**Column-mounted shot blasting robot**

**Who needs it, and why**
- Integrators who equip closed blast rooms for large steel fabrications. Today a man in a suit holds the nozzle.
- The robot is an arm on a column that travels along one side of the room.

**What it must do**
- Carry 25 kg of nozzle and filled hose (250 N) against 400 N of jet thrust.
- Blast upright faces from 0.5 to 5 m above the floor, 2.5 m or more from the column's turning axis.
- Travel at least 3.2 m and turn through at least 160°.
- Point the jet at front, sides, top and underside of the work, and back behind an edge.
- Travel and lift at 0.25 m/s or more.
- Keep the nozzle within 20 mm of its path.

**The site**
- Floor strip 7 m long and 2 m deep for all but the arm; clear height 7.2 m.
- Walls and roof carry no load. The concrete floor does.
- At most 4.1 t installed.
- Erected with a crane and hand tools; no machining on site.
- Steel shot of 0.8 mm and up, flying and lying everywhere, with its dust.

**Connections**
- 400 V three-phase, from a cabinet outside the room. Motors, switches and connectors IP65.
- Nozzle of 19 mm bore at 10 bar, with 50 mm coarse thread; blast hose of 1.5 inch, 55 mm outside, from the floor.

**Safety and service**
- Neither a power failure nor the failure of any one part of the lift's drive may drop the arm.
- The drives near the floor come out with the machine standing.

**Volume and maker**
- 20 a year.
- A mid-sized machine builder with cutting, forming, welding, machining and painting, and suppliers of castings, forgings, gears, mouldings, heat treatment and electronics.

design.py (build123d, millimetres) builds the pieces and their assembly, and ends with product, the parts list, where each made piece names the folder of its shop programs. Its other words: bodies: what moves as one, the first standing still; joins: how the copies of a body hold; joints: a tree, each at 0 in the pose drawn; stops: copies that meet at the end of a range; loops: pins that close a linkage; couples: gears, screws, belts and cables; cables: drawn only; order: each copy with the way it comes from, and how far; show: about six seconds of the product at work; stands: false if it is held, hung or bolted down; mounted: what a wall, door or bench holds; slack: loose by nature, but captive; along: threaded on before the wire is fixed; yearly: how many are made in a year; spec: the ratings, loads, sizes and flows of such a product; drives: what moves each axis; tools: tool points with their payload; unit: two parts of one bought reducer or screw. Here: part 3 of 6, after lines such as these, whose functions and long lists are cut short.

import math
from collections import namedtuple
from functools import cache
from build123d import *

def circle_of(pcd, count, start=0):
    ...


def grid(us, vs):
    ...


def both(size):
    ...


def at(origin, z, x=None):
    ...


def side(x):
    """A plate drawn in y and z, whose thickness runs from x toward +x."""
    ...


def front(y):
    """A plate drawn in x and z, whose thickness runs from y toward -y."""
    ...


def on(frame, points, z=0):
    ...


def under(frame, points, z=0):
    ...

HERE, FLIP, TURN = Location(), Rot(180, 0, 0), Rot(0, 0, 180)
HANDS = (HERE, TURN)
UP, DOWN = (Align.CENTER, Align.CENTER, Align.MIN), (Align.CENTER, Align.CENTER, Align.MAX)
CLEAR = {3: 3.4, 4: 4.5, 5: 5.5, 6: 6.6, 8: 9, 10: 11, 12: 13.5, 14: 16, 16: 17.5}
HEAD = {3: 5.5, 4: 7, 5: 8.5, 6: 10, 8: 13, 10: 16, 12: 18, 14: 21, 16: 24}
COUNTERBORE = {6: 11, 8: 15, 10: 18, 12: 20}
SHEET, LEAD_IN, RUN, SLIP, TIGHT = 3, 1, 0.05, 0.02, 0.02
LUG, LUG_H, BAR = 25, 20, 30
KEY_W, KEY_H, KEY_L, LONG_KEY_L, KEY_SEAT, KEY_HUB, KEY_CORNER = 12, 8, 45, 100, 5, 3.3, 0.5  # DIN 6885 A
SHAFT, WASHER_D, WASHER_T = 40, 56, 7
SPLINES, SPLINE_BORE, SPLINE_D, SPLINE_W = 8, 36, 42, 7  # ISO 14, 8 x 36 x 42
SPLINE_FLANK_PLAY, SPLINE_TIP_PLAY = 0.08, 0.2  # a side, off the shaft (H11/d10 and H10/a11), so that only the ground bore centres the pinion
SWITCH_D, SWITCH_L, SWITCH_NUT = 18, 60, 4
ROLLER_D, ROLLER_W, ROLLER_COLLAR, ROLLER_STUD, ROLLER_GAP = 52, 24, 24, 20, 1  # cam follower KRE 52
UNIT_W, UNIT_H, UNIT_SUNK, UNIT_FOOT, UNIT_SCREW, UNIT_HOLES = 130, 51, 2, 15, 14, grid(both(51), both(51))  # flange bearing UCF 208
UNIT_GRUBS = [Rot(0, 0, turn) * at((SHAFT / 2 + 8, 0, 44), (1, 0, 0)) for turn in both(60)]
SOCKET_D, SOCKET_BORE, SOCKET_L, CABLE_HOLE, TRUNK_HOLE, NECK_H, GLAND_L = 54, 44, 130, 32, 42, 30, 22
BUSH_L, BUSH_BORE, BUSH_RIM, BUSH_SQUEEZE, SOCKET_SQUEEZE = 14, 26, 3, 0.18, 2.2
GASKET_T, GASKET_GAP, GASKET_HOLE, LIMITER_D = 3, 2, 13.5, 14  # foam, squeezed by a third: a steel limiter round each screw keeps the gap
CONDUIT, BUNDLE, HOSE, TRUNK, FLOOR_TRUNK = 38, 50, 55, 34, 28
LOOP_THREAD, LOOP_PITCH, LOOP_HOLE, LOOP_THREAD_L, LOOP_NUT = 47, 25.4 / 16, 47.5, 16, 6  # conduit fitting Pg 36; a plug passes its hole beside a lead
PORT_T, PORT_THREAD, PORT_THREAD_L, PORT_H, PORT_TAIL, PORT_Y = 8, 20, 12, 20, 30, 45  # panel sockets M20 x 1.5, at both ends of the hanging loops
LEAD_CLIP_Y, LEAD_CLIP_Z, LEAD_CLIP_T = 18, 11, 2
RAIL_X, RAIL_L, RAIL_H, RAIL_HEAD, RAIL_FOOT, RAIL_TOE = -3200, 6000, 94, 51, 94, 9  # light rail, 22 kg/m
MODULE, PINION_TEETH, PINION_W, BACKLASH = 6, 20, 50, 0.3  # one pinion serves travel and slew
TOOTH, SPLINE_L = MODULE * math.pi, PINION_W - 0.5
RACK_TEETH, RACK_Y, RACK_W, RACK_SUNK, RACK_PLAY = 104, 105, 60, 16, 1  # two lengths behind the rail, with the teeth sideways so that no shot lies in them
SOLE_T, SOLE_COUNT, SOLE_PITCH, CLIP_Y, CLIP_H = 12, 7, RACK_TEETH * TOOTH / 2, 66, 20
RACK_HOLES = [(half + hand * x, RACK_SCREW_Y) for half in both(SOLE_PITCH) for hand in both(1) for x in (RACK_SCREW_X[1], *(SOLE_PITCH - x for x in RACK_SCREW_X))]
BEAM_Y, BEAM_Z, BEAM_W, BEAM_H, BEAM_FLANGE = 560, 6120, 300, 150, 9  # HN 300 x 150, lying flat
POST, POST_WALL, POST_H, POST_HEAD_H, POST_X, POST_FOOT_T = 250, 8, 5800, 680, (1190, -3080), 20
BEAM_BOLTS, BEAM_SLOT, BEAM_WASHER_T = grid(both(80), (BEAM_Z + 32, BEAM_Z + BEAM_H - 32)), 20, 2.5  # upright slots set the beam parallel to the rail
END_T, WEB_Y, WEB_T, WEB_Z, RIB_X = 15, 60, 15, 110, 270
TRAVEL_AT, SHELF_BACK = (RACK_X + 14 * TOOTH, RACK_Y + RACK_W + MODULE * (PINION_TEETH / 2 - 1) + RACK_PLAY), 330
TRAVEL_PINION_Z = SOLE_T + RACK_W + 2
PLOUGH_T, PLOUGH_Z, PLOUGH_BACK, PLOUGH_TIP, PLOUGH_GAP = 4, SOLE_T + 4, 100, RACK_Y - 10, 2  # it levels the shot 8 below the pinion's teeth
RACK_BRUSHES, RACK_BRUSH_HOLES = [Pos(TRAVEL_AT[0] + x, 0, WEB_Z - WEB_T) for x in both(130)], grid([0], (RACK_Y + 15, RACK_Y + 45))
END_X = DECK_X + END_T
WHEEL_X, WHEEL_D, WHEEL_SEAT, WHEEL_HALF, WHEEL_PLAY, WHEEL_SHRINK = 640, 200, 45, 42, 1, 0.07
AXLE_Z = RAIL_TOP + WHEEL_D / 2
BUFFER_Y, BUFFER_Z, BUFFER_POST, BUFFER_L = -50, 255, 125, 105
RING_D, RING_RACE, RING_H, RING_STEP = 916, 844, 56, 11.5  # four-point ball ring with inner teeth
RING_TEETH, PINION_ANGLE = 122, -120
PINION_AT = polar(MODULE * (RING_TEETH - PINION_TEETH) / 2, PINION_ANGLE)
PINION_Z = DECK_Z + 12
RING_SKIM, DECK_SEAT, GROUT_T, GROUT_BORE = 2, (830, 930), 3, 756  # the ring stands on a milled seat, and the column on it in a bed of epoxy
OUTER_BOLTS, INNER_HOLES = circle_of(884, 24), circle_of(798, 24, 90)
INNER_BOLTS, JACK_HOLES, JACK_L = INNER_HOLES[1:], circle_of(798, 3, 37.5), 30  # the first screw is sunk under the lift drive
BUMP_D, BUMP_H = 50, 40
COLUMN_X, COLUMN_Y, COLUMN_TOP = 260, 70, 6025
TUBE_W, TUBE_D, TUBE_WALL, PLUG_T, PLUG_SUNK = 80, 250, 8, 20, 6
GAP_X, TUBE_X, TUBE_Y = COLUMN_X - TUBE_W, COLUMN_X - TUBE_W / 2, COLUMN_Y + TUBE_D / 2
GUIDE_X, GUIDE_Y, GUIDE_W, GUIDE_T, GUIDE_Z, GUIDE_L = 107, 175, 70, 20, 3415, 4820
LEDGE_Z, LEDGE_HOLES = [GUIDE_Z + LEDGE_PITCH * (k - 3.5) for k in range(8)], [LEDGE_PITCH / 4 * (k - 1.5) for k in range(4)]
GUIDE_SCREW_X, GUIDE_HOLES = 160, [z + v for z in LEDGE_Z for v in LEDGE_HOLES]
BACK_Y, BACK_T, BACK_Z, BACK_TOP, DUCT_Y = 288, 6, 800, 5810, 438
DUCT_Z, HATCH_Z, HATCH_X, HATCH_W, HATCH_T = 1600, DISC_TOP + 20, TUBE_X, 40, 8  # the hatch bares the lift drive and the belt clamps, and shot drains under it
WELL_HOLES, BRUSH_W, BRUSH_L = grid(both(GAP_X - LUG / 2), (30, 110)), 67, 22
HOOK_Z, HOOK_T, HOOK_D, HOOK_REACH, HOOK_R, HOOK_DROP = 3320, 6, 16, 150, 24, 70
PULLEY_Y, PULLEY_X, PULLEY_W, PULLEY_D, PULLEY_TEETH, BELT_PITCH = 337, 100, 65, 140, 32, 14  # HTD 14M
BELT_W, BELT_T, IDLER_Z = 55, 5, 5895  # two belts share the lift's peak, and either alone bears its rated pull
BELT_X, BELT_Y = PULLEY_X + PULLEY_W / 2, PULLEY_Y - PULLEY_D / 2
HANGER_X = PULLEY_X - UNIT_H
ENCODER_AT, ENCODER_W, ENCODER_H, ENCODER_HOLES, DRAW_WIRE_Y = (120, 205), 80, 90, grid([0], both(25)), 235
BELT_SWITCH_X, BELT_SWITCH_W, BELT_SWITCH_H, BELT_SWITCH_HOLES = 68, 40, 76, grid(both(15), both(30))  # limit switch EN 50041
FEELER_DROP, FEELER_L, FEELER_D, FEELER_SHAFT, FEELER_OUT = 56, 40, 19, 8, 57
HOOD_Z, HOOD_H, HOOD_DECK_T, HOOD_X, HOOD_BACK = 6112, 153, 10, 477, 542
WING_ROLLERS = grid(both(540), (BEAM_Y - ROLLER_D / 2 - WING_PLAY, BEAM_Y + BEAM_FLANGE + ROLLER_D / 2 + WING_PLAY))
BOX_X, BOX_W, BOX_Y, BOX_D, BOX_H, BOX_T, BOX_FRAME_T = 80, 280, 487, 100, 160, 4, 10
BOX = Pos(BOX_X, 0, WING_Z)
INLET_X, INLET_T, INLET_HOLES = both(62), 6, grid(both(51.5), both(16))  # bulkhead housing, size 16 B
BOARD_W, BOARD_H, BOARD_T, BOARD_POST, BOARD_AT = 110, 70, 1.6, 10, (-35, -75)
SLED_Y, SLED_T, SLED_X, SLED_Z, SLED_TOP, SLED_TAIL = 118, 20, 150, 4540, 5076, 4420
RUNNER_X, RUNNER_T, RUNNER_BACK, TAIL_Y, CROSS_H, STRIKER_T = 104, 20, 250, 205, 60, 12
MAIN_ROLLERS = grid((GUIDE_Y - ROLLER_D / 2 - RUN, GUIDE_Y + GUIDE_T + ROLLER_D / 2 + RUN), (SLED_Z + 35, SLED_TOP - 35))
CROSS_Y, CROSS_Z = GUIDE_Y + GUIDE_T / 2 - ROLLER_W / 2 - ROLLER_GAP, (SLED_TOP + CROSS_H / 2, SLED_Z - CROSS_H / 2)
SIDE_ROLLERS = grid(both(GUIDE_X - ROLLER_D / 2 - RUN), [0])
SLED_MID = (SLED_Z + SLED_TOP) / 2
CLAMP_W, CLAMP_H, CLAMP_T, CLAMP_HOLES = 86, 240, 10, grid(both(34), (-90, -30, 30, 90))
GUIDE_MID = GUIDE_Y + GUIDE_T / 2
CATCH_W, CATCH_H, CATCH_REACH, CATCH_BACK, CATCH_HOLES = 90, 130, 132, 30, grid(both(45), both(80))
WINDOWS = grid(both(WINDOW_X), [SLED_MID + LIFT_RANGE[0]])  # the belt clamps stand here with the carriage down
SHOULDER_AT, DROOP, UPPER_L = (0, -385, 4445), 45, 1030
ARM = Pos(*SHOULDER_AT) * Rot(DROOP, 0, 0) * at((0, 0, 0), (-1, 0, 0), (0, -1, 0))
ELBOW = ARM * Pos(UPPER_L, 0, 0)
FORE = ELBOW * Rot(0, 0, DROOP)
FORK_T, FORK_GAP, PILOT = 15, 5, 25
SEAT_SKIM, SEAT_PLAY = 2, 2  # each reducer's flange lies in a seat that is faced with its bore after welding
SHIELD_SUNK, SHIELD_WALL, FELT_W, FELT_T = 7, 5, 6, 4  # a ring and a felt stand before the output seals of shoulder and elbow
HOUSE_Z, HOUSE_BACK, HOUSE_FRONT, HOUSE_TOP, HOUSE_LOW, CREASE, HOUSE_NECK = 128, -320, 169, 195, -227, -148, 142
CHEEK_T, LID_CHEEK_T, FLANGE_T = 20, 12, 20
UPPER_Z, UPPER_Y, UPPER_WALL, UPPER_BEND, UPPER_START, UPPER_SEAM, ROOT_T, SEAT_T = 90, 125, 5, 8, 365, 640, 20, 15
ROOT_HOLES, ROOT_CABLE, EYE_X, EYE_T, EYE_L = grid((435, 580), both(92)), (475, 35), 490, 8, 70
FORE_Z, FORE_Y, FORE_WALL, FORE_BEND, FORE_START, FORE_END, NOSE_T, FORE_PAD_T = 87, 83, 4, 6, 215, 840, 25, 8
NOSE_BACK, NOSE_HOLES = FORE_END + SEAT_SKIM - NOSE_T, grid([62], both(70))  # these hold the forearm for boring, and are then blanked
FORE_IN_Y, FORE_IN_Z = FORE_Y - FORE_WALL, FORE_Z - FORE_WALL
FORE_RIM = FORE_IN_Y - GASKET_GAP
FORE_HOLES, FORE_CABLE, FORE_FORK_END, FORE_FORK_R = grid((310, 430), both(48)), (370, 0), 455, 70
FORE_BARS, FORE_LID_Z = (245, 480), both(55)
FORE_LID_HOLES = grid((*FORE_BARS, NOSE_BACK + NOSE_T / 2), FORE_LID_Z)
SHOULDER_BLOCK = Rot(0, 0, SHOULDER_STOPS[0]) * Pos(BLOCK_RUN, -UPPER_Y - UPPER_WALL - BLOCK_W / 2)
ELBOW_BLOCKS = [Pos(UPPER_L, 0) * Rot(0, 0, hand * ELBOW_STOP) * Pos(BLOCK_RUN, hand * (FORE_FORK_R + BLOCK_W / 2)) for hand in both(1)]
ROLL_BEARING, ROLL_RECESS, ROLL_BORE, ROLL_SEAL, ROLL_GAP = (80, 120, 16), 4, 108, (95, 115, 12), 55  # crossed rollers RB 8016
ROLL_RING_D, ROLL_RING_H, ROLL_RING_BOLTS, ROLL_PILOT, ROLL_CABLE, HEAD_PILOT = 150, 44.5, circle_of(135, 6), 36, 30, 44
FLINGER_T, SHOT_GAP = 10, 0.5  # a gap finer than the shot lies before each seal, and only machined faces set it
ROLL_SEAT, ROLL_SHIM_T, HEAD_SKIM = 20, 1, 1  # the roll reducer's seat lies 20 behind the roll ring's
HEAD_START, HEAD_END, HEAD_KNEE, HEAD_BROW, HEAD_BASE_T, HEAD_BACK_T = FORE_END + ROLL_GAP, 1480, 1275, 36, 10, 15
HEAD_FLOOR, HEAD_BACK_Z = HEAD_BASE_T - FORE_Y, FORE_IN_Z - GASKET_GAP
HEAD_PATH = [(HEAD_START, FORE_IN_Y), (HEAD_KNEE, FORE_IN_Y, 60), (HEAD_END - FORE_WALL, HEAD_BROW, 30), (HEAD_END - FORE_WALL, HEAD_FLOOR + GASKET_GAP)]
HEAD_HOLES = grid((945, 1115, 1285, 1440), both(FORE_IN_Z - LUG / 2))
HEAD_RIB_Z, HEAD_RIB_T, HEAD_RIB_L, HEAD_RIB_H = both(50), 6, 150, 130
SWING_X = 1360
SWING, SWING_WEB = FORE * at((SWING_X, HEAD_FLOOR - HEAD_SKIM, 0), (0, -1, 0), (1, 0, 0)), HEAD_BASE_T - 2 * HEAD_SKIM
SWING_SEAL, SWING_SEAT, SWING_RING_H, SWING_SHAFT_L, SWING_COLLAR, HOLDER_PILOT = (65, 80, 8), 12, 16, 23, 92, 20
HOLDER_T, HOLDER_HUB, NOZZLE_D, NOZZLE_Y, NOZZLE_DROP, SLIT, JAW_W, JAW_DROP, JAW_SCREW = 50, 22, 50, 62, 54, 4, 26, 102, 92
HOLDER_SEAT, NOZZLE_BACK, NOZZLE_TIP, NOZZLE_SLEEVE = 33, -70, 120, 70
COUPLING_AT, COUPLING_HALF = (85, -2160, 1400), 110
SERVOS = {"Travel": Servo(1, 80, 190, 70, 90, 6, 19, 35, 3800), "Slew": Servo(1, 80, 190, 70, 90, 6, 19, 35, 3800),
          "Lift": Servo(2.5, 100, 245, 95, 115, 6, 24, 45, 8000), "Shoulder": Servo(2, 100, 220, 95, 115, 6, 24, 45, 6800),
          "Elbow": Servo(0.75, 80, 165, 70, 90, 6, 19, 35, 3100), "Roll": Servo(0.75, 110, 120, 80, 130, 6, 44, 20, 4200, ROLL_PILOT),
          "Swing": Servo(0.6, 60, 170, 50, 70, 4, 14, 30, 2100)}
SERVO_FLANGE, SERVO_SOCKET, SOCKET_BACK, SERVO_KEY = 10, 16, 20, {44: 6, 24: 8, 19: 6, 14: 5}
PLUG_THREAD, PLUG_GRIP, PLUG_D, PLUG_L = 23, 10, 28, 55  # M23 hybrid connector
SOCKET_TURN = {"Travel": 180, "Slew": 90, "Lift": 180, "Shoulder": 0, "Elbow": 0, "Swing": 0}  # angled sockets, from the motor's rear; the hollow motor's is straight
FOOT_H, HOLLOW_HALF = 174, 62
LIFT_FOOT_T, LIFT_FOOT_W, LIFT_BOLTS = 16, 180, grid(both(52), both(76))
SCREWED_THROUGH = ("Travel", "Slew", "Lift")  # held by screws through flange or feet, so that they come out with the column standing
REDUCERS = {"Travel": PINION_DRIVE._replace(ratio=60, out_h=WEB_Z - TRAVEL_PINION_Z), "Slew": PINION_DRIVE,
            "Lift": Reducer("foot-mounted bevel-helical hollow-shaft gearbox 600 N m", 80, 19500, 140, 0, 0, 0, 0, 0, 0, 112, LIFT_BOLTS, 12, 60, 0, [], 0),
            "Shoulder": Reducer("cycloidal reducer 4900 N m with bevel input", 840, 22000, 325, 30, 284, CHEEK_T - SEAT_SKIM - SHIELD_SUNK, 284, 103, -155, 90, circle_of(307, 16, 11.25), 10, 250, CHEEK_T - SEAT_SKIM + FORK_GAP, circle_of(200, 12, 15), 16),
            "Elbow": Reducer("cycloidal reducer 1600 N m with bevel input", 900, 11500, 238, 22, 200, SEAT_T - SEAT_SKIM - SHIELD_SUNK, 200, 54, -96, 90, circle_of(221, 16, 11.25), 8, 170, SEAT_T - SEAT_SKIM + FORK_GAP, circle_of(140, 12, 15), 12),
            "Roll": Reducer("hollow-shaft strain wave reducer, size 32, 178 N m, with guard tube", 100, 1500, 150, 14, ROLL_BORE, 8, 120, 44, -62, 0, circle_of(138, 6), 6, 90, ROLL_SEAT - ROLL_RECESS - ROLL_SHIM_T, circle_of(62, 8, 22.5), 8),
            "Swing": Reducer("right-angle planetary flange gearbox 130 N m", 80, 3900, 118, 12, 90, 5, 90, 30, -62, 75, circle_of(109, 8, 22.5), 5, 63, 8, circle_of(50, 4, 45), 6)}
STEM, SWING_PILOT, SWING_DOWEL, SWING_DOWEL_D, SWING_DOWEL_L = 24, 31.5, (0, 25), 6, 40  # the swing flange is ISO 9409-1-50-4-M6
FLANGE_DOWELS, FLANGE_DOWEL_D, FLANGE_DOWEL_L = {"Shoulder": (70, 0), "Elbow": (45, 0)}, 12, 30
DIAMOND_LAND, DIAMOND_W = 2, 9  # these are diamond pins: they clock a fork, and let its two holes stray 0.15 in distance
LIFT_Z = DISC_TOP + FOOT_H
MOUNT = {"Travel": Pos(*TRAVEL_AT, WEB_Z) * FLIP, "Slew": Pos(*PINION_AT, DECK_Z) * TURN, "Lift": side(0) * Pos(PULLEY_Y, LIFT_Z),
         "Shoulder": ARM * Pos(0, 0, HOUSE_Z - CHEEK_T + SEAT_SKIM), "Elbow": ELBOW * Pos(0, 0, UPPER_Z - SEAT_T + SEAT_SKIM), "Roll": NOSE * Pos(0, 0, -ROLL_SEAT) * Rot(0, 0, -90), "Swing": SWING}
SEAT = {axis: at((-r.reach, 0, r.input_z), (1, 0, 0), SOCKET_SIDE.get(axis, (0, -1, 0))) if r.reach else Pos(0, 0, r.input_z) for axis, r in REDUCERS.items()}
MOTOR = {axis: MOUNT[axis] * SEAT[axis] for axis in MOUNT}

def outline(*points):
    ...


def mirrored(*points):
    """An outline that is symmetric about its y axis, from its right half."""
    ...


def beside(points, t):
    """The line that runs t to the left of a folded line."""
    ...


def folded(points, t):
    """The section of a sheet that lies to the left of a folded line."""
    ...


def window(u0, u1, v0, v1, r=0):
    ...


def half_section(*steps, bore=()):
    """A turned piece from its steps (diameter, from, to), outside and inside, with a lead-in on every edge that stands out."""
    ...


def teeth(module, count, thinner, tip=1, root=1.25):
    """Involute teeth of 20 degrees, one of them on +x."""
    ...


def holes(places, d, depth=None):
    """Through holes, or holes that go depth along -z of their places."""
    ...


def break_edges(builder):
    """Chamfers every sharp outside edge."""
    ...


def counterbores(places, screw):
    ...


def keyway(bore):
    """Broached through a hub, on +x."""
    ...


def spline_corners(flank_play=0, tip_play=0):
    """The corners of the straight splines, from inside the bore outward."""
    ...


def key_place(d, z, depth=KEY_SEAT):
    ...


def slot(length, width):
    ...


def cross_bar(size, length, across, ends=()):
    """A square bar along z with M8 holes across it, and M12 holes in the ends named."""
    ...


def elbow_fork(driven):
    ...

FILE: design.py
def make_elbow_idle_fork():
    return elbow_fork(False)


def make_forearm_channel():
    with BuildPart() as channel:
        with BuildSketch(Plane.YZ.offset(FORE_START)):
            add(folded([(-FORE_RIM, FORE_IN_Z), (FORE_IN_Y, FORE_IN_Z, FORE_BEND), (FORE_IN_Y, -FORE_IN_Z, FORE_BEND), (-FORE_RIM, -FORE_IN_Z)], FORE_WALL))
        extrude(amount=NOSE_BACK - FORE_START)
        holes(FORE_HOLES, CLEAR[12])
        holes([FORE_CABLE], CABLE_HOLE)
    return channel.part


def make_forearm_pad():
    with BuildPart() as pad:
        with BuildSketch():
            add(window(FORE_START + 60, FORE_FORK_END, -FORE_FORK_R, FORE_FORK_R, 4))
        extrude(amount=FORE_PAD_T)
        holes(FORE_HOLES, CLEAR[12])
        holes([FORE_CABLE], CABLE_HOLE)
    return pad.part


def make_forearm_post():
    return cross_bar(LUG, 2 * FORE_IN_Z, [], ends=both(1))


def make_forearm_bar():
    return cross_bar(LUG, 2 * FORE_IN_Z, FORE_LID_Z)


def make_forearm_back():
    with BuildPart() as back:
        with BuildSketch():
            add(outline((-FORE_RIM, -FORE_IN_Z), (FORE_IN_Y, -FORE_IN_Z, FORE_BEND), (FORE_IN_Y, FORE_IN_Z, FORE_BEND), (-FORE_RIM, FORE_IN_Z)))
        extrude(amount=FORE_WALL)
    return back.part


def make_forearm_nose():
    reducer, corner, face = REDUCERS["Roll"], FORE_BEND + FORE_WALL, NOSE_T - SEAT_SKIM
    with BuildPart() as nose:
        with BuildSketch():
            add(outline((-FORE_RIM, -FORE_Z), (FORE_Y, -FORE_Z, corner), (FORE_Y, FORE_Z, corner), (-FORE_RIM, FORE_Z)))
        extrude(amount=NOSE_T)
        Hole(ROLL_BORE / 2)
        holes([FLIP], reducer.flange + SEAT_PLAY / 2, face - ROLL_SEAT)
        holes([(0, 0, NOSE_T)], ROLL_RING_D + SEAT_PLAY, SEAT_SKIM)
        holes([(0, 0, face)], ROLL_BEARING[1], ROLL_RECESS)
        holes(NOSE_HOLES, 8)
        holes(ROLL_RING_BOLTS, 6)
        counterbores(on(Rot(0, 0, -90), reducer.bolts, face), reducer.screw)
        holes([at((-FORE_RIM, z, NOSE_T / 2), (-1, 0, 0)) for z in FORE_LID_Z], 8, 14)
    return nose.part


def make_forearm_lid():
    with BuildPart() as lid:
        with BuildSketch():
            add(window(FORE_START, FORE_END, -FORE_Z, FORE_Z, 3))
        extrude(amount=FORE_WALL)
        break_edges(lid)
        holes(FORE_LID_HOLES, CLEAR[8])
    return lid.part


def make_forearm_gasket():
    with BuildPart() as gasket:
        with BuildSketch():
            add(window(FORE_START, FORE_END, -FORE_Z, FORE_Z, 3))
            for start, end in zip(FORE_BARS, (FORE_BARS[1] - LUG / 2, NOSE_BACK - 1)):
                add(window(start + LUG / 2, end, 12 - FORE_Z, FORE_Z - 12, 5), mode=Mode.SUBTRACT)
        extrude(amount=GASKET_T)
        holes(FORE_LID_HOLES, GASKET_HOLE)
    return gasket.part


def make_roll_hub():
    start, shoulder, face, end = 0.5 - ROLL_RECESS, ROLL_BEARING[2] - ROLL_RECESS, ROLL_RING_H + SHOT_GAP, ROLL_GAP + 4
    with BuildPart() as hub:
        revolve(half_section((ROLL_BEARING[0] + TIGHT / 2, start, shoulder), (ROLL_SEAL[0], shoulder, face), (HEAD_PILOT - RUN, face, end), bore=[(ROLL_PILOT, start, end)]))
        holes(REDUCERS["Roll"].out_bolts, CLEAR[8])
    return hub.part


def make_roll_shim():  # chosen within 0.02 to the depth from the bearing's seat to the reducer's output, so that the screws strain neither
    reducer = REDUCERS["Roll"]
    with BuildPart() as shim:
        Cylinder(reducer.out / 2, ROLL_SHIM_T, align=UP)
        Hole((ROLL_PILOT + 0.5) / 2)
        holes(reducer.out_bolts, CLEAR[8])
    return shim.part


def make_roll_ring():
    grip, seal = ROLL_BEARING[2] - ROLL_RECESS, ROLL_RING_H - ROLL_SEAL[2]
    with BuildPart() as ring:
        revolve(half_section((ROLL_RING_D, 0.2, ROLL_RING_H), bore=[(ROLL_BEARING[1], 0.2, grip), (ROLL_BORE, grip, seal), (ROLL_SEAL[1], seal, ROLL_RING_H)]))
        counterbores(on(HERE, ROLL_RING_BOLTS, ROLL_RING_H), 6)
    return ring.part


# ---- Head

def make_head_base():
    reducer = REDUCERS["Swing"]
    with BuildPart() as base:
        with BuildSketch():
            add(window(HEAD_START, HEAD_END, -FORE_Z, FORE_Z, 3))
        extrude(amount=HEAD_BASE_T)
        break_edges(base)
        holes([(SWING_X, 0)], reducer.pilot)
        holes([Pos(SWING_X, 0) * FLIP, Pos(SWING_X, 0, HEAD_BASE_T)], reducer.flange + SEAT_PLAY, HEAD_SKIM)
        holes(on(Pos(SWING_X, 0), reducer.bolts), CLEAR[reducer.screw])
        holes(HEAD_HOLES, CLEAR[8])
    return base.part


def make_head_back():
    with BuildPart() as back:
        with BuildSketch():
            add(window(HEAD_FLOOR, FORE_RIM, -HEAD_BACK_Z, HEAD_BACK_Z))
        extrude(amount=HEAD_BACK_T)
        Hole(HEAD_PILOT / 2)
        holes(REDUCERS["Roll"].out_bolts, CLEAR[8])
    return back.part


def make_roll_flinger():  # clamped on the hub's shoulder, which alone sets its gap to the roll ring
    with BuildPart() as flinger:
        revolve(half_section((ROLL_RING_D - 4, -FLINGER_T, 0), bore=[(HEAD_PILOT, -FLINGER_T, 0)]))
        holes(REDUCERS["Roll"].out_bolts, CLEAR[8])
    return flinger.part


def make_head_rib():
    with BuildPart() as rib:
        with BuildSketch():
            Polygon((8, 0), (HEAD_RIB_L, 0), (HEAD_RIB_L, 10), (10, HEAD_RIB_H), (0, HEAD_RIB_H), (0, 8), align=None)
        extrude(amount=HEAD_RIB_T / 2, both=True)
    return rib.part


def make_head_wrap():
    with BuildPart() as wrap:
        with BuildSketch():
            add(folded(HEAD_PATH, FORE_WALL))
        extrude(amount=FORE_IN_Z, both=True)
    return wrap.part


def make_head_side():
    with BuildPart() as cheek:
        with BuildSketch():
            add(outline(*beside(HEAD_PATH, FORE_WALL), (HEAD_START, HEAD_FLOOR + GASKET_GAP)))
        extrude(amount=FORE_WALL)
        break_edges(cheek)
    return cheek.part


def make_head_gasket():
    start, inner = HEAD_START + HEAD_BACK_T + 6, REDUCERS["Swing"].flange / 2 + 1
    with BuildPart() as gasket:
        with BuildSketch():
            add(window(HEAD_START, HEAD_END, -FORE_Z, FORE_Z, 3))
            add(window(HEAD_START, start, -HEAD_BACK_Z, HEAD_BACK_Z), mode=Mode.SUBTRACT)
            add(window(start - 10, HEAD_END - LUG, -inner, inner, 5), mode=Mode.SUBTRACT)
        extrude(amount=GASKET_T)
        holes(HEAD_HOLES, GASKET_HOLE)
    return gasket.part

def make_swing_ring():
    reducer, seal = REDUCERS["Swing"], SWING_SEAT - SWING_SEAL[2]
    spigot = reducer.pilot_h + 0.5 - SWING_WEB
    bore = [(SWING_SEAL[0] + 2, spigot, seal), (SWING_SEAL[1], seal, SWING_SEAT), (SWING_COLLAR + 2 * SHOT_GAP, SWING_SEAT, SWING_RING_H)]
    with BuildPart() as ring:
        revolve(half_section((reducer.pilot - 2 * SLIP, spigot, 0), (reducer.flange, 0, SWING_RING_H), bore=bore))
        holes(reducer.bolts, CLEAR[reducer.screw])
    return ring.part


def make_swing_shaft():  # its collar keeps the shot off the seal
    reducer = REDUCERS["Swing"]
    collar = SWING_WEB + SWING_SEAT + SHOT_GAP - reducer.out_h
    with BuildPart() as shaft:
        revolve(half_section((SWING_PILOT - SLIP, -3, 0), (SWING_SEAL[0], 0, collar), (SWING_COLLAR, collar, SWING_SHAFT_L), (HOLDER_PILOT - RUN, SWING_SHAFT_L, SWING_SHAFT_L + 4)))
        holes(reducer.out_bolts, CLEAR[reducer.out_screw])
        holes([SWING_DOWEL], SWING_DOWEL_D)
    return shaft.part


def jaw_screws():
    return [at((hand * (NOZZLE_Y + JAW_W / 2), -JAW_SCREW, HOLDER_T / 2), (hand, 0, 0)) for hand in both(1)]


def holder_screws():
    return [at((u, -HOLDER_HUB, HOLDER_T / 2 + v), (0, -1, 0)) for u, v in REDUCERS["Swing"].out_bolts]


def make_nozzle_holder(slits=True, stock=0):
    """Without slits, and with stock on its seat, it is the blank."""
    with BuildPart() as holder:
        with BuildSketch():
            add(mirrored((24, -HOLDER_HUB), (42, -44), (58, -34), (HOLDER_SEAT, -10), (HOLDER_SEAT, stock)))
            with Locations(*grid(both(NOZZLE_Y), [-NOZZLE_DROP])):
                Circle(NOZZLE_D / 2 + 7)
                Rectangle(JAW_W, JAW_DROP - NOZZLE_DROP, align=(Align.CENTER, Align.MAX))
                Circle(NOZZLE_D / 2, mode=Mode.SUBTRACT)
                if slits:
                    Rectangle(SLIT, JAW_DROP, align=(Align.CENTER, Align.MAX), mode=Mode.SUBTRACT)
        extrude(amount=HOLDER_T)
        holes(holder_screws(), CLEAR[6], HOLDER_HUB)
        holes([at((0, 0, HOLDER_T / 2), (0, 1, 0))], HOLDER_PILOT, HOLDER_HUB)
        holes([at((SWING_DOWEL[1], 0, HOLDER_T / 2), (0, 1, 0))], SWING_DOWEL_D, 13)
        holes(jaw_screws(), 8, JAW_W)
        holes(jaw_screws(), CLEAR[8], JAW_W / 2)
    return holder.part


# ---- Bought parts

@cache
def screw(standard, d, length):
    """Socket cap (ISO4762), button (ISO7380), countersunk (ISO10642) and hexagon (ISO4017) screws."""
    with BuildPart() as part:
        Cylinder(d / 2, length, align=DOWN)
        top = {"ISO4762": d, "ISO7380": 0.55 * d, "ISO10642": 0, "ISO4017": 0.625 * d}[standard]
        if standard == "ISO4762":
            Cylinder(HEAD[d] / 2, top, align=UP)
        elif standard == "ISO7380":
            revolve(Plane.XZ * outline((0, 0), (0.875 * d, 0), (0.875 * d, 0.1 * d), (0.7 * d, 0.35 * d), (0.38 * d, top), (0, top)))
        elif standard == "ISO10642":
            Cone(d / 2, 1.12 * d, 0.62 * d, align=DOWN)
        with BuildSketch(Plane.XY.offset(top)):
            RegularPolygon(HEAD[d] / 2 if standard == "ISO4017" else 0.3 * d, 6, major_radius=False)
        extrude(amount=-top) if standard == "ISO4017" else extrude(amount=-0.4 * d, mode=Mode.SUBTRACT)
    return part.part


def make_grub_screw(d=8, length=8):
    with BuildPart() as grub:
        Cylinder(d / 2, length, align=DOWN)
        with BuildSketch():
            RegularPolygon(d / 4, 6, major_radius=False)
        extrude(amount=-0.4 * d, mode=Mode.SUBTRACT)
    return grub.part


def dowel(d, length):
    with BuildPart() as pin:
        revolve(half_section((d, 0, length)))
    return pin.part


def make_flange_dowel():  # its round shank is pressed into the output, and its head is relieved toward the pilot and away from it
    shank, half = FLANGE_DOWEL_L - FORK_T, (FLANGE_DOWEL_D - RUN) / 2
    land = math.sqrt(half ** 2 - (DIAMOND_LAND / 2) ** 2)
    with BuildPart() as pin:
        revolve(half_section((2 * half, 0, FLANGE_DOWEL_L)))
        with BuildSketch(), PolarLocations(0, 2):
            Polygon((DIAMOND_W / 2, 0), (DIAMOND_LAND / 2, -land), (FLANGE_DOWEL_D, -land), (FLANGE_DOWEL_D, land), (DIAMOND_LAND / 2, land), align=None)
        extrude(amount=FLANGE_DOWEL_L, mode=Mode.SUBTRACT)
        revolve(half_section((FLANGE_DOWEL_D, 0, shank)))
    return pin.part


def hexagon(across, height, bore):
    with BuildPart() as part:
        with BuildSketch():
            RegularPolygon(across / 2, 6, major_radius=False)
        extrude(amount=height)
        Hole(bore / 2)
    return part.part


def ring(bore, outside, width):
    with BuildPart() as part:
        Cylinder(outside / 2, width, align=UP)
        Hole(bore / 2)
    return part.part


def bearing_ring(size, inner):
    bore, outside, width = size
    wall, a, b = (outside - bore) / 3, 0.3 * width, 0.7 * width
    with BuildPart() as part:
        if inner:
            revolve(half_section((bore + wall, 0, a), (outside - wall / 2, a, b), (bore + wall, b, width), bore=[(bore, 0, width)]))
        else:
            revolve(half_section((outside, 0, width), bore=[(outside - wall, 0, a - RUN), (outside - wall / 2 + RUN, a - RUN, b + RUN), (outside - wall, b + RUN, width)]))
    return part.part


def make_key(width=KEY_W, height=KEY_H, length=KEY_L):
    with BuildPart() as key:
        with BuildSketch():
            SlotOverall(length, width)
        extrude(amount=height)
        chamfer(key.faces().sort_by(Axis.Z)[-1].edges(), 0.4)
    return key.part


def make_rail():
    foot, head = RAIL_FOOT / 2, RAIL_HEAD / 2
    with BuildPart() as rail:
        with BuildSketch(Plane.YZ):
            add(mirrored((foot, 0), (foot, RAIL_TOE), (30, RAIL_TOE), (5.5, 17), (5.5, 62), (head, 68), (head, RAIL_H, 7)))
        extrude(amount=RAIL_L)
    return rail.part


def make_rack():  # two lengths, butted in pitch on the middle sole plate; drawn as one
    length, tip, flank = 2 * RACK_TEETH * TOOTH, RACK_Y + RACK_W, math.tan(math.radians(20))
    mouth, root = TOOTH / 4 + MODULE * flank, TOOTH / 4 - 1.25 * MODULE * flank
    with BuildPart() as rack:
        with BuildSketch():
            add(window(-length / 2, length / 2, RACK_Y, tip))
            with Locations((0, tip)), GridLocations(TOOTH, 0, 2 * RACK_TEETH + 1, 1):
                add(mirrored((root, -2.25 * MODULE), (mouth, 0)), mode=Mode.SUBTRACT)
        extrude(amount=RACK_W)
        holes(RACK_HOLES, CLEAR[12])
        holes(on(HERE, RACK_HOLES, RACK_W), COUNTERBORE[12], RACK_SUNK)
    return rack.part


def make_guide():
    with BuildPart() as guide:
        Box(GUIDE_W, GUIDE_T, GUIDE_L, align=(Align.MIN, Align.CENTER, Align.CENTER))
        holes([at((GUIDE_SCREW_X - GUIDE_X, 0, z - GUIDE_Z), (0, 1, 0)) for z in GUIDE_HOLES], CLEAR[12])
    return guide.part


def make_grout():  # spread on the ring; the column is plumbed on its jack screws, and bolted down when this has set
    with BuildPart() as grout:
        Cylinder(RING_RACE / 2 - 3, GROUT_T, align=UP)
        Hole(GROUT_BORE / 2)
        holes(INNER_HOLES, CLEAR[16])
        holes(JACK_HOLES, CLEAR[12])
    return grout.part


def make_rail_clip():
    with BuildPart() as clip:
        with BuildSketch(Plane.YZ):
            Polygon((32, RAIL_TOE), (RAIL_FOOT / 2, RAIL_TOE), (RAIL_FOOT / 2, 0), (90, 0), (90, CLIP_H), (32, CLIP_H), align=None)
        extrude(amount=25, both=True)
        holes([(0, CLIP_Y)], CLEAR[10])
    return clip.part


def make_overhead_beam():
    with BuildPart() as beam:
        with BuildSketch(Plane.YZ.offset(RAIL_X)):
            add(window(BEAM_Y, BEAM_Y + BEAM_W, BEAM_Z, BEAM_Z + BEAM_H))
            with Locations(*grid([BEAM_Y + BEAM_W / 2], (BEAM_Z, BEAM_Z + BEAM_H))):
                RectangleRounded(BEAM_W - 2 * BEAM_FLANGE, BEAM_H - 6.5, 13, mode=Mode.SUBTRACT)
        extrude(amount=RAIL_L)
        for place in beam_screws():
            extrude(slot(BEAM_SLOT + CLEAR[12], CLEAR[12]).moved(place * Rot(0, 0, 90)), amount=-BEAM_FLANGE, mode=Mode.SUBTRACT)
    return beam.part


def beam_screws():
    return on(front(BEAM_Y + BEAM_W - BEAM_FLANGE), [(x + u, z) for x in POST_X for u, z in BEAM_BOLTS])


def make_buffer():
    with BuildPart() as buffer:
        Cylinder(40, BUFFER_L, align=UP)
        fillet(buffer.edges().sort_by(Axis.Z)[-1], 8)
        with Locations(*((0, 0, BUFFER_L * k / 4) for k in (1, 2, 3))):
            Torus(42, 7, mode=Mode.SUBTRACT)
        Cylinder(12 / 2, 25, align=DOWN)
    return buffer.part


def make_bumper():
    with BuildPart() as bumper:
        Cylinder(BUMP_D / 2, BUMP_H, align=UP)
        Cylinder(10 / 2, 12, align=DOWN)
    return bumper.part


def make_switch():
    with BuildPart() as switch:
        Cylinder(SWITCH_D / 2, SWITCH_L, align=UP)
    return switch.part


def make_cam_roller():  # the tyre runs on needles, and the eccentric collar sets it by 1 each way; drawn as one piece
    with BuildPart() as roller:
        revolve(half_section((ROLLER_STUD, -40, -18), (ROLLER_COLLAR, -18, 0), (32, 0, ROLLER_GAP), (ROLLER_D, ROLLER_GAP, ROLLER_GAP + ROLLER_W)))
    return roller.part


def make_flange_bearing():
    with BuildPart() as housing:
        with BuildSketch():
            RectangleRounded(UNIT_W, UNIT_W, 14)
        extrude(amount=UNIT_FOOT)
        Cylinder(50, 36, align=UP)
        Hole(60 / 2)
        holes([(0, 0, 31 + RUN)], 72 + RUN, 20 + 2 * RUN)
        holes(UNIT_HOLES, CLEAR[UNIT_SCREW])
    return housing.part


def make_bearing_insert():
    with BuildPart() as insert:
        revolve(half_section((53, UNIT_SUNK, 11), (72, 11, 31), (53, 31, UNIT_H), bore=[(SHAFT, UNIT_SUNK, UNIT_H)]))
        holes(UNIT_GRUBS, 8, 10)
    return insert.part


def make_slewing_ring_outer():
    top = RING_H - RING_STEP
    with BuildPart() as outer:
        revolve(half_section((RING_D, 0, top), bore=[(RING_RACE + 2, 0, 22 - RUN), (RING_RACE + 14 + RUN, 22 - RUN, 34 + RUN), (RING_RACE + 2, 34 + RUN, top)]))
        holes(OUTER_BOLTS, 16)
    return outer.part


def make_slewing_ring_inner():
    with BuildPart() as inner:
        revolve(half_section((RING_RACE - 2, RING_STEP, 22), (RING_RACE + 14, 22, 34), (RING_RACE - 2, 34, RING_H)))
        with BuildSketch():
            add(teeth(MODULE, RING_TEETH, -BACKLASH, 1.25, 0.75), rotation=PINION_ANGLE)
        extrude(amount=RING_H, mode=Mode.SUBTRACT)
        holes(INNER_HOLES, 16)
    return inner.part


def make_pulley():
    with BuildPart() as pulley:
        with BuildSketch():
            Circle(PULLEY_D / 2)
            with PolarLocations(PULLEY_D / 2 - 1.5, PULLEY_TEETH):
                Circle(4.6, mode=Mode.SUBTRACT)
        extrude(amount=PULLEY_W / 2, both=True)
        with Locations(*((0, 0, z) for z in both(PULLEY_W / 2 - 2))):
            Cylinder(PULLEY_D / 2 + 8, 4)
        Hole(SHAFT / 2)
        keyway(SHAFT)
    return pulley.part


def make_belt():  # both ends lie under the clamp, with eight teeth each; drawn as a closed loop without teeth
    with BuildPart() as belt:
        with BuildSketch():
            SlotCenterToCenter(IDLER_Z - LIFT_Z, PULLEY_D + 2 * BELT_T, rotation=90)
            SlotCenterToCenter(IDLER_Z - LIFT_Z, PULLEY_D, rotation=90, mode=Mode.SUBTRACT)
        extrude(amount=BELT_W / 2, both=True)
    return belt.part


def make_belt_clamp():
    with BuildPart() as clamp:
        with Locations((0, 0, -BELT_T)):
            Box(CLAMP_W, CLAMP_H, CLAMP_T + BELT_T, align=UP)
        Box(BELT_W + 2, CLAMP_H, BELT_T, align=DOWN, mode=Mode.SUBTRACT)
        with Locations(*(at((0, BELT_PITCH * k, 1), (1, 0, 0)) for k in range(-8, 9))):
            Cylinder(4.6, BELT_W + 2, mode=Mode.SUBTRACT)
        holes(CLAMP_HOLES, CLEAR[8])
    return clamp.part


def make_cable_bush(length=BUSH_L, hole=CABLE_HOLE, bore=BUSH_BORE):  # its insert is pierced to grip each lead; drawn as one bore
    with BuildPart() as bush:
        Cylinder((hole + BUSH_SQUEEZE * (hole - bore)) / 2, length, align=DOWN)
        Cylinder(hole / 2 + BUSH_RIM, BUSH_RIM, align=UP)
        Hole(bore / 2)
    return bush.part


def make_head_tape():
    with BuildPart() as tape:
        with BuildSketch():
            add(folded([(HEAD_FLOOR + GASKET_T, HEAD_BACK_Z), (FORE_RIM, HEAD_BACK_Z), (FORE_RIM, -HEAD_BACK_Z), (HEAD_FLOOR + GASKET_T, -HEAD_BACK_Z)], GASKET_T))
        extrude(amount=HEAD_BACK_T)
    return tape.part


def make_earth_terminal():
    with BuildPart() as terminal:
        Cylinder(7.5, 1, align=UP)
        Box(12, 6, 1, align=(Align.MIN, Align.CENTER, Align.MIN))
        with Locations((10, 0, 0)):
            Box(10, 6, 6, align=(Align.MIN, Align.CENTER, Align.MIN))
        Hole(8.4 / 2)
    return terminal.part


def make_safety_gear():  # a spring throws its wedge against the guide, and the carriage's weight draws it tight; drawn shut in its case
    seat = RUNNER_X - RUNNER_T
    with BuildPart() as gear:
        with BuildSketch(Plane.XY.offset(seat)):
            RectangleRounded(CATCH_W, CATCH_H, 8)
        extrude(amount=CATCH_REACH - seat)
        with BuildSketch(Plane.XY.offset(seat)):
            RectangleRounded(CATCH_W + 30, CATCH_H + 60, 8)
        extrude(amount=-RUNNER_T)
        with BuildSketch(Plane.XY.offset(seat)):
            RectangleRounded(60, 90, 8)
        extrude(amount=CATCH_BACK - seat)
        with Locations((0, 0, GUIDE_X - 2)):
            Box(GUIDE_T + 4, CATCH_H, GUIDE_W, align=UP, mode=Mode.SUBTRACT)
        holes(CATCH_HOLES, 12)
    return gear.part


def make_wire_encoder():
    with BuildPart() as encoder:
        with BuildSketch():
            RectangleRounded(ENCODER_W, ENCODER_W, 8)
        extrude(amount=-ENCODER_H)
        with Locations((0, DRAW_WIRE_Y - ENCODER_AT[1], -ENCODER_H)):
            Cylinder(6, 15, align=DOWN)
        holes(ENCODER_HOLES, 6, 12)
    return encoder.part


def make_belt_brush():
    with BuildPart() as brush:
        with BuildSketch():
            RectangleRounded(BRUSH_W + 8, BRUSH_L + 8, 4)
        extrude(amount=BUSH_RIM)
        with BuildSketch():
            RectangleRounded(BRUSH_W + 0.4, BRUSH_L + 0.4, 3)
        extrude(amount=-SHEET)
        Box(BELT_W + 1, BELT_T + 3, 4 * SHEET, mode=Mode.SUBTRACT)
    return brush.part


def make_inlet():
    with BuildPart() as inlet:
        with BuildSketch():
            RectangleRounded(113, 43, 4)
        extrude(amount=INLET_T)
        Box(92, 40, 29, align=UP)
        Box(78, 32, 20, align=DOWN)
        with Locations((0, 0, 29)):
            Box(84, 33, 15, align=DOWN, mode=Mode.SUBTRACT)
        holes(INLET_HOLES, CLEAR[4])
    return inlet.part


def make_board_post():
    with BuildPart() as post:
        add(hexagon(5.5, BOARD_POST, 3))
        Cylinder(3 / 2, 2, align=UP)
        Cylinder(3 / 2, 4, align=DOWN)
    return post.part


def make_socket_plug():
    with BuildPart() as plug:
        Cylinder((SOCKET_BORE + SOCKET_SQUEEZE) / 2, 12, align=DOWN)
        Hole(SOCKET_BORE / 2 - 4)
        Cylinder(SOCKET_D / 2, 5, align=UP)
        fillet(plug.edges().sort_by(Axis.Z)[-1], 4)
    return plug.part


def make_conduit_gland():
    with BuildPart() as gland:
        revolve(half_section((SOCKET_BORE + SOCKET_SQUEEZE, -14, 0), (SOCKET_D - 1, 0, GLAND_L), bore=[(CONDUIT + 0.4, -14, GLAND_L)]))
        with Locations((-SOCKET_D / 2 - 2, 0, 12)):
            Box(12, 34, 14)
    return gland.part


def make_loop_gland():
    with BuildPart() as gland:
        revolve(half_section((LOOP_THREAD, -LOOP_THREAD_L, 0), (SOCKET_D, 0, GLAND_L), bore=[(CONDUIT + 0.4, -LOOP_THREAD_L, GLAND_L)]))
        with Locations((-SOCKET_D / 2 - 2, 0, 12)):
            Box(12, 34, 14)
    return gland.part


def make_port(thread=PLUG_THREAD):
    with BuildPart() as port:
        revolve(half_section((PORT_THREAD - 3, -PORT_TAIL, -PORT_THREAD_L), (PORT_THREAD, -PORT_THREAD_L, 0), (PLUG_D - 2, 0, 8), (thread, 8, PORT_H)))
    return port.part


def make_lead_clip(d):
    with BuildPart() as clip:
        with BuildSketch(Plane.YZ):
            add(window(-9, LEAD_CLIP_Y, 0, LEAD_CLIP_T))
            with Locations((LEAD_CLIP_Y, LEAD_CLIP_Z)):
                Circle(LEAD_CLIP_Z - 1)
                Circle(d / 2, mode=Mode.SUBTRACT)
        extrude(amount=8, both=True)
        holes([(0, 0)], CLEAR[8])
    return clip.part


def make_rack_brush():  # its bristles reach to the roots of the teeth; drawn bent back to the tips
    top, tips, low = SOLE_T + RACK_W + WEB_T - WEB_Z, RACK_Y + RACK_W, PLOUGH_Z + WEB_T - WEB_Z
    with BuildPart() as brush:
        for half, free in ((10, 9), (6, 0)):  # the stock, and the bristles
            with BuildSketch(Plane.YZ):
                add(outline((RACK_Y, 0), (RACK_Y, top + free), (tips + free, top + free), (tips + free, low), (tips + 22, low), (tips + 22, 0)))
            extrude(amount=half, both=True)
        holes(RACK_BRUSH_HOLES, 6, 12)
    return brush.part


def make_belt_switch():
    with BuildPart() as switch:
        Box(BELT_SWITCH_W, BELT_SWITCH_H, BELT_SWITCH_W, align=UP)
        with Locations((0, -FEELER_DROP + 2, BELT_SWITCH_W / 2)):
            Box(34, 34, 34)
        with Locations(at((0, BELT_SWITCH_H / 2, BELT_SWITCH_W / 2), (0, 1, 0))):
            Cylinder(10, 20, align=UP)
        holes([at((0, -FEELER_DROP, BELT_SWITCH_W / 2), (1, 0, 0))], FEELER_SHAFT)
        holes(BELT_SWITCH_HOLES, CLEAR[5])
    return switch.part


def make_belt_feeler():  # the switch's shaft, lever and roller; its spring swings it 30 degrees further when the belt gives way
    lever, middle = BELT_SWITCH_W / 2 + 2, FEELER_OUT
    with BuildPart() as feeler:
        with BuildSketch(Plane.XY.offset(lever)):
            SlotCenterPoint((FEELER_L / 2, 0), (0, 0), 14)
        extrude(amount=6)
        with Locations((0, 0, lever)):
            Cylinder(FEELER_SHAFT / 2, lever + 15, align=DOWN)
        with Locations((FEELER_L, 0, lever)):
            Cylinder(FEELER_SHAFT / 2, middle - lever, align=UP)
        with Locations((FEELER_L, 0, middle)):
            Cylinder(FEELER_D / 2, 30)
    return feeler.part


def make_felt(axis):
    return ring(REDUCERS[axis].out, REDUCERS[axis].out + 2 * FELT_W, FELT_T)


def make_shackle():
    gap = EYE_T / 2
    with BuildPart() as shackle:
        with BuildSketch(Plane.YZ):
            add(folded([(10, -gap), (-16, -gap), (-22, -11), (-44, -11, 10), (-44, 11, 10), (-22, 11), (-16, gap), (10, gap)], 8))
        extrude(amount=8, both=True)
        Hole(8 / 2)
        holes([(0, 0, gap + 8)], CLEAR[8], 8)
    return shackle.part


def make_nozzle():  # the jet pushes its collar against the holder
    with BuildPart() as nozzle:
        revolve(half_section((NOZZLE_D, NOZZLE_BACK - 20, HOLDER_T / 2), (NOZZLE_D + 8, HOLDER_T / 2, HOLDER_T / 2 + 8), (NOZZLE_D - 8, HOLDER_T / 2 + 8, NOZZLE_TIP)))
        revolve(Plane.XZ * outline((0, NOZZLE_BACK - 20), (16, NOZZLE_BACK - 20), (9.5, -20), (9.5, 0), (14, NOZZLE_TIP), (0, NOZZLE_TIP)), mode=Mode.SUBTRACT)
    return nozzle.part


def make_hose_end():
    back = NOZZLE_BACK - NOZZLE_SLEEVE
    with BuildPart() as end:
        revolve(half_section((76, back, back + 22), (66, back + 22, NOZZLE_BACK + 10), bore=[(HOSE + 1, back, NOZZLE_BACK - 20), (NOZZLE_D, NOZZLE_BACK - 20, NOZZLE_BACK + 10)]))
        with Locations((0, 42, back + 11)):
            Box(46, 14, 16)
    return end.part


def make_hose_coupling():
    with BuildPart() as coupling:
        revolve(half_section((68, -COUPLING_HALF, -18), (116, -18, -4), (80, -4, 4), (116, 4, 18), (68, 18, COUPLING_HALF), bore=[(HOSE, -COUPLING_HALF, COUPLING_HALF)]))
        with Locations((0, 0, -25)), PolarLocations(48, 4):
            Cylinder(10 / 2, 85, align=UP)
        with Locations((0, 0, -25), (0, 0, 18)), PolarLocations(48, 4):
            add(hexagon(16, 7, 10))
    return coupling.part


def servo_bolts(servo):
    return circle_of(servo.pcd, 4, 45)


def rotor_steps(servo, play=0):
    core = servo.length - 80
    return [(servo.shaft + play, 20 - servo.length - play, -core - play), (0.5 * servo.frame + 10 * play, -core - play, play - 25), (servo.shaft + play, play - 25, servo.shaft_l)]


def socket_root(axis):
    """Where the socket for the one hybrid cable starts, with z toward its plug."""
    servo = SERVOS[axis]
    if servo.bore:
        return Pos(servo.bore / 2 + PLUG_D / 2 + 5, 0, -servo.length) * FLIP
    return Pos(servo.frame / 2 + SERVO_SOCKET, 0, SOCKET_BACK - servo.length) * Rot(180 + SOCKET_TURN[axis], 0, 0) * Pos(0, 0, PLUG_D / 2)


def socket_mouth(axis):
    return socket_root(axis) * Pos(0, 0, 6 + PLUG_GRIP)


def make_motor_plug(thread=PLUG_THREAD, d=PLUG_D):
    with BuildPart() as plug:
        revolve(half_section((d, -PLUG_GRIP, 10), (d - 3, 10, PLUG_L - PLUG_GRIP)))
        holes([HERE], thread, PLUG_GRIP)
    return plug.part


def make_servo(axis):
    """Stator housing, brake and encoder cap, with the socket on +x."""
    servo = SERVOS[axis]
    with BuildPart() as case:
        with BuildSketch():
            RectangleRounded(servo.frame, servo.frame, 6)
        extrude(amount=-SERVO_FLANGE)
        with BuildSketch():
            RegularPolygon(servo.frame / 2 - 1, 8, major_radius=False, rotation=22.5)
        extrude(amount=40 - servo.length)
        Cylinder(servo.frame / 2 - 4, servo.length, align=DOWN)
        Cylinder(servo.spigot / 2, 3, align=UP)
        if axis in SOCKET_TURN:
            with Locations(at((0, 0, SOCKET_BACK - servo.length), (1, 0, 0))):
                Box(PLUG_D, PLUG_D, servo.frame / 2 + SERVO_SOCKET + PLUG_D / 2, align=UP)
        with Locations(socket_mouth(axis)):
            Cylinder(PLUG_THREAD / 2, 8 + PLUG_GRIP, align=DOWN)
        if servo.bore:
            Hole(servo.bore / 2)
        for d, low, high in rotor_steps(servo, RUN):
            holes([(0, 0, high)], d, high - low)
        holes(servo_bolts(servo), CLEAR[servo.screw], SERVO_FLANGE)
    return case.part


def make_rotor(axis):
    servo = SERVOS[axis]
    key = SERVO_KEY[servo.shaft]
    with BuildPart() as rotor:
        revolve(half_section(*rotor_steps(servo)))
        with Locations(key_place(servo.shaft, servo.shaft_l / 2 + 3, 3)):
            add(make_key(key, 5, servo.shaft_l - 10))
        if servo.bore:
            Hole(servo.bore / 2)
    return rotor.part


def input_steps(axis, play=0):
    servo, reducer = SERVOS[axis], REDUCERS[axis]
    core = reducer.out if not reducer.pilot else STEM
    tip = reducer.reach - core / 2 - 1 if reducer.reach else -reducer.input_z - 0.7 * reducer.body_h - 0.5
    return [(servo.shaft + 16 + play, 6 - play, servo.shaft_l + 6 + play), (12 + servo.bore + play, servo.shaft_l + 6 + play, tip + 60 * play)]


def output_steps(axis, play=0):
    reducer = REDUCERS[axis]
    if not reducer.pilot:
        return [(reducer.out + play, -HOLLOW_HALF, 20 - play), (reducer.out + 30 + play, 20 - play, 45 + play), (reducer.out + play, 45 + play, HOLLOW_HALF)]
    carrier = (reducer.body + reducer.out) / 2 if reducer.body > 100 else reducer.body - 14
    deep, servo = -0.7 * reducer.body_h, SERVOS[axis]
    stem, back = (servo.bore - 2, servo.length) if servo.bore else (STEM, 12)  # a guard tube runs back through a hollow motor
    return [(stem + play, reducer.input_z - back - play, deep - play), (carrier + play, deep - play, play - 4), (reducer.out + play, play - 4, reducer.out_h)]


def reducer_screws(axis):
    """Where the holes for a reducer's screws leave the face that it stands on."""
    reducer = REDUCERS[axis]
    return on(HERE if reducer.pilot else front(-FOOT_H), reducer.bolts)


def make_reducer(axis):
    servo, reducer = SERVOS[axis], REDUCERS[axis]
    with BuildPart() as case:
        if reducer.pilot:
            Cylinder(reducer.flange / 2, reducer.flange_t, align=DOWN)
            revolve(half_section((reducer.pilot - 2 * SLIP, -2, reducer.pilot_h)))
            Cylinder(reducer.body / 2, reducer.body_h, align=DOWN)
            if reducer.reach:
                Cylinder(min(servo.frame * 0.6, reducer.body / 2), 0.42 * servo.frame - reducer.input_z, align=DOWN)
        else:
            with BuildSketch():
                add(mirrored((reducer.flange / 2, -FOOT_H), (reducer.flange / 2, 72, 40)))
            extrude(amount=HOLLOW_HALF - 2, both=True)
        if axis == "Lift":
            with Locations(front(-FOOT_H)):
                Box(reducer.flange, LIFT_FOOT_W, LIFT_FOOT_T, align=DOWN)
        with BuildSketch(Plane(SEAT[axis])):
            RectangleRounded(servo.frame, servo.frame, 6)
        extrude(amount=reducer.reach - 20 if reducer.reach else -reducer.input_z - reducer.body_h)
        holes([SEAT[axis] * FLIP], servo.spigot, 3.5)
        holes([SEAT[axis] * FLIP], servo.shaft + 10, 6)
        holes(under(SEAT[axis], servo_bolts(servo)), servo.screw, 14)
        for frame, steps in ((SEAT[axis], input_steps(axis, RUN)), (HERE, output_steps(axis, RUN))):
            for d, low, high in steps:
                holes([frame * Pos(0, 0, high)], d, high - low)
        holes(reducer_screws(axis), CLEAR[reducer.screw] if axis in SCREWED_THROUGH else reducer.screw, reducer_depth(axis))
    return case.part


def reducer_depth(axis):
    return min(2 * REDUCERS[axis].screw + 2, REDUCERS[axis].flange_t or 30)


def make_reducer_input(axis):
    servo = SERVOS[axis]
    with BuildPart() as hub:
        revolve(half_section(*input_steps(axis)))
        holes([FLIP], servo.shaft, servo.shaft_l + 1)
        Box(servo.shaft / 2 + 2.3, SERVO_KEY[servo.shaft], servo.shaft_l + 1, align=(Align.MIN, Align.CENTER, Align.MIN), mode=Mode.SUBTRACT)
        if servo.bore:
            Hole(servo.bore / 2)
    return hub.part


def make_reducer_output(axis):
    reducer = REDUCERS[axis]
    face = reducer.out_h
    with BuildPart() as output:
        revolve(half_section(*output_steps(axis)))
        if reducer.out_bolts:
            holes(on(HERE, reducer.out_bolts, face), reducer.out_screw, 2.5 * reducer.out_screw)
        if axis == "Lift":
            Hole(SHAFT / 2)
            keyway(SHAFT)
        elif axis == "Swing":
            holes([(0, 0, face)], SWING_PILOT, 4)
            holes([(*SWING_DOWEL, face)], SWING_DOWEL_D, 6)
        elif axis == "Roll":
            revolve(half_section((ROLL_PILOT - RUN, 0, face + ROLL_SHIM_T + 4)))
            Hole(ROLL_CABLE / 2)
        elif axis in FLANGE_DOWELS:
            revolve(half_section((PILOT - SLIP, 0, face + 8)))
            holes([(*FLANGE_DOWELS[axis], face)], FLANGE_DOWEL_D, FLANGE_DOWEL_L - FORK_T)
        else:
            revolve(half_section((SPLINE_BORE - SLIP, 0, face + SPLINE_L)))
            extrude(outline(*spline_corners(SPLINE_FLANK_PLAY, SPLINE_TIP_PLAY)), amount=face + SPLINE_L - 2, dir=(0, 0, 1))
            holes([(0, 0, face + SPLINE_L)], 8, 16)
    return output.part


# ---- Places

WHEELS = [at((x, 0, AXLE_Z), (0, 1, 0), (1, 0, 0)) for x in both(WHEEL_X)]
WHEEL_BEARINGS = [at((x, hand * (WEB_Y + WEB_T), AXLE_Z), (0, hand, 0), (1, 0, 0)) for x in both(WHEEL_X) for hand in both(1)]
IDLER_BEARINGS = [at((hand * HANGER_X, PULLEY_Y, IDLER_Z), (hand, 0, 0), (0, 1, 0)) for hand in both(1)]
PULLEY_SHAFTS = [MOUNT["Lift"], side(0) * Pos(PULLEY_Y, IDLER_Z)]
PINION = Pos(*PINION_AT, PINION_Z) * Rot(0, 0, PINION_ANGLE)

TRAVEL_PINION = at((*TRAVEL_AT, TRAVEL_PINION_Z), (0, 0, -1), (0, -1, 0))
OUTPUT = {**MOUNT, "Travel": TRAVEL_PINION * Pos(0, 0, -REDUCERS["Travel"].out_h), "Slew": PINION * Pos(0, 0, -REDUCERS["Slew"].out_h), "Elbow": MOUNT["Elbow"] * Rot(0, 0, DROOP)}
MOTOR_PLUGS = {axis: MOTOR[axis] * socket_mouth(axis) for axis in SERVOS}
END_WASHERS = [PINION * Pos(0, 0, PINION_W), *(shaft * end * Pos(0, 0, PULLEY_X + PULLEY_W) for shaft in PULLEY_SHAFTS for end in (HERE, FLIP)), TRAVEL_PINION * Pos(0, 0, PINION_W)]
KEYS = [*(wheel * key_place(WHEEL_SEAT, 0) for wheel in WHEELS), *(shaft * key_place(SHAFT, z) for shaft in PULLEY_SHAFTS for z in both(BELT_X))]
LONG_KEY = PULLEY_SHAFTS[0] * key_place(SHAFT, 0)
BUFFERS = [at((hand * END_X, BUFFER_Y, BUFFER_Z), (hand, 0, 0)) for hand in both(1)]
BEAMS = [Pos(x, TUBE_Y) * hand for x, hand in zip(both(TUBE_X), HANDS)]
HOOKS = [beam * side(TUBE_W / 2) * Pos(0, HOOK_Z) for beam in BEAMS]
ROLLERS = [*(at((hand * RUNNER_X, y, z), (hand, 0, 0)) for hand in both(1) for y, z in MAIN_ROLLERS), *(at((x, CROSS_Y, z), (0, 1, 0)) for z in CROSS_Z for x, _ in SIDE_ROLLERS), *on(HERE, WING_ROLLERS, HOOD_Z)]
CLAMPS = [at((x, BELT_Y, SLED_MID), (0, 1, 0), (-1, 0, 0)) for x in both(BELT_X)]
CATCHES = [at((0, GUIDE_MID, SLED_MID), (hand, 0, 0), (0, hand, 0)) for hand in both(1)]
WIPER_SEATS = [Pos(0, 0, SLED_TOP + CROSS_H), Pos(0, 0, SLED_Z - CROSS_H) * Rot(0, 180, 0)]
LEDGES = [front(GUIDE_Y) * Pos(x, z) * hand for x, hand in zip(both(GUIDE_SCREW_X), HANDS) for z in LEDGE_Z]
WINDOW_COVERS = under(front(BACK_Y + BACK_T), WINDOWS)
HATCH_SEAT = front(COLUMN_Y + TUBE_D + HATCH_T)
BLOCKS = [*(ARM * SHOULDER_BLOCK * hand * Pos(0, 0, HOUSE_Z) for hand in (HERE, FLIP)), *(ARM * block * Pos(0, 0, UPPER_Z) for block in ELBOW_BLOCKS)]
INLETS = [BOX * at((x, BOX_Y + BOX_D / 2, -BOX_H), (0, 0, -1), (1, 0, 0)) for x in INLET_X]
BOX_RIM = BOX * front(BOX_Y + BOX_D)
STUBS = [ARM * FLIP * Pos(0, 0, HOUSE_Z - LID_CHEEK_T), ELBOW * FLIP * Pos(0, 0, UPPER_Z - LID_CHEEK_T)]
HUBS = [ARM * FLIP * Pos(0, 0, HOUSE_Z + FORK_GAP + FORK_T), FORE * FLIP * Pos(0, 0, UPPER_Z + FORK_GAP + FORK_T)]
EYES = on(ARM, [(EYE_X, -UPPER_Y - UPPER_WALL)], UPPER_Z - 15) + on(ARM, [(EYE_X, -UPPER_Y - UPPER_WALL)], 15 - UPPER_Z)
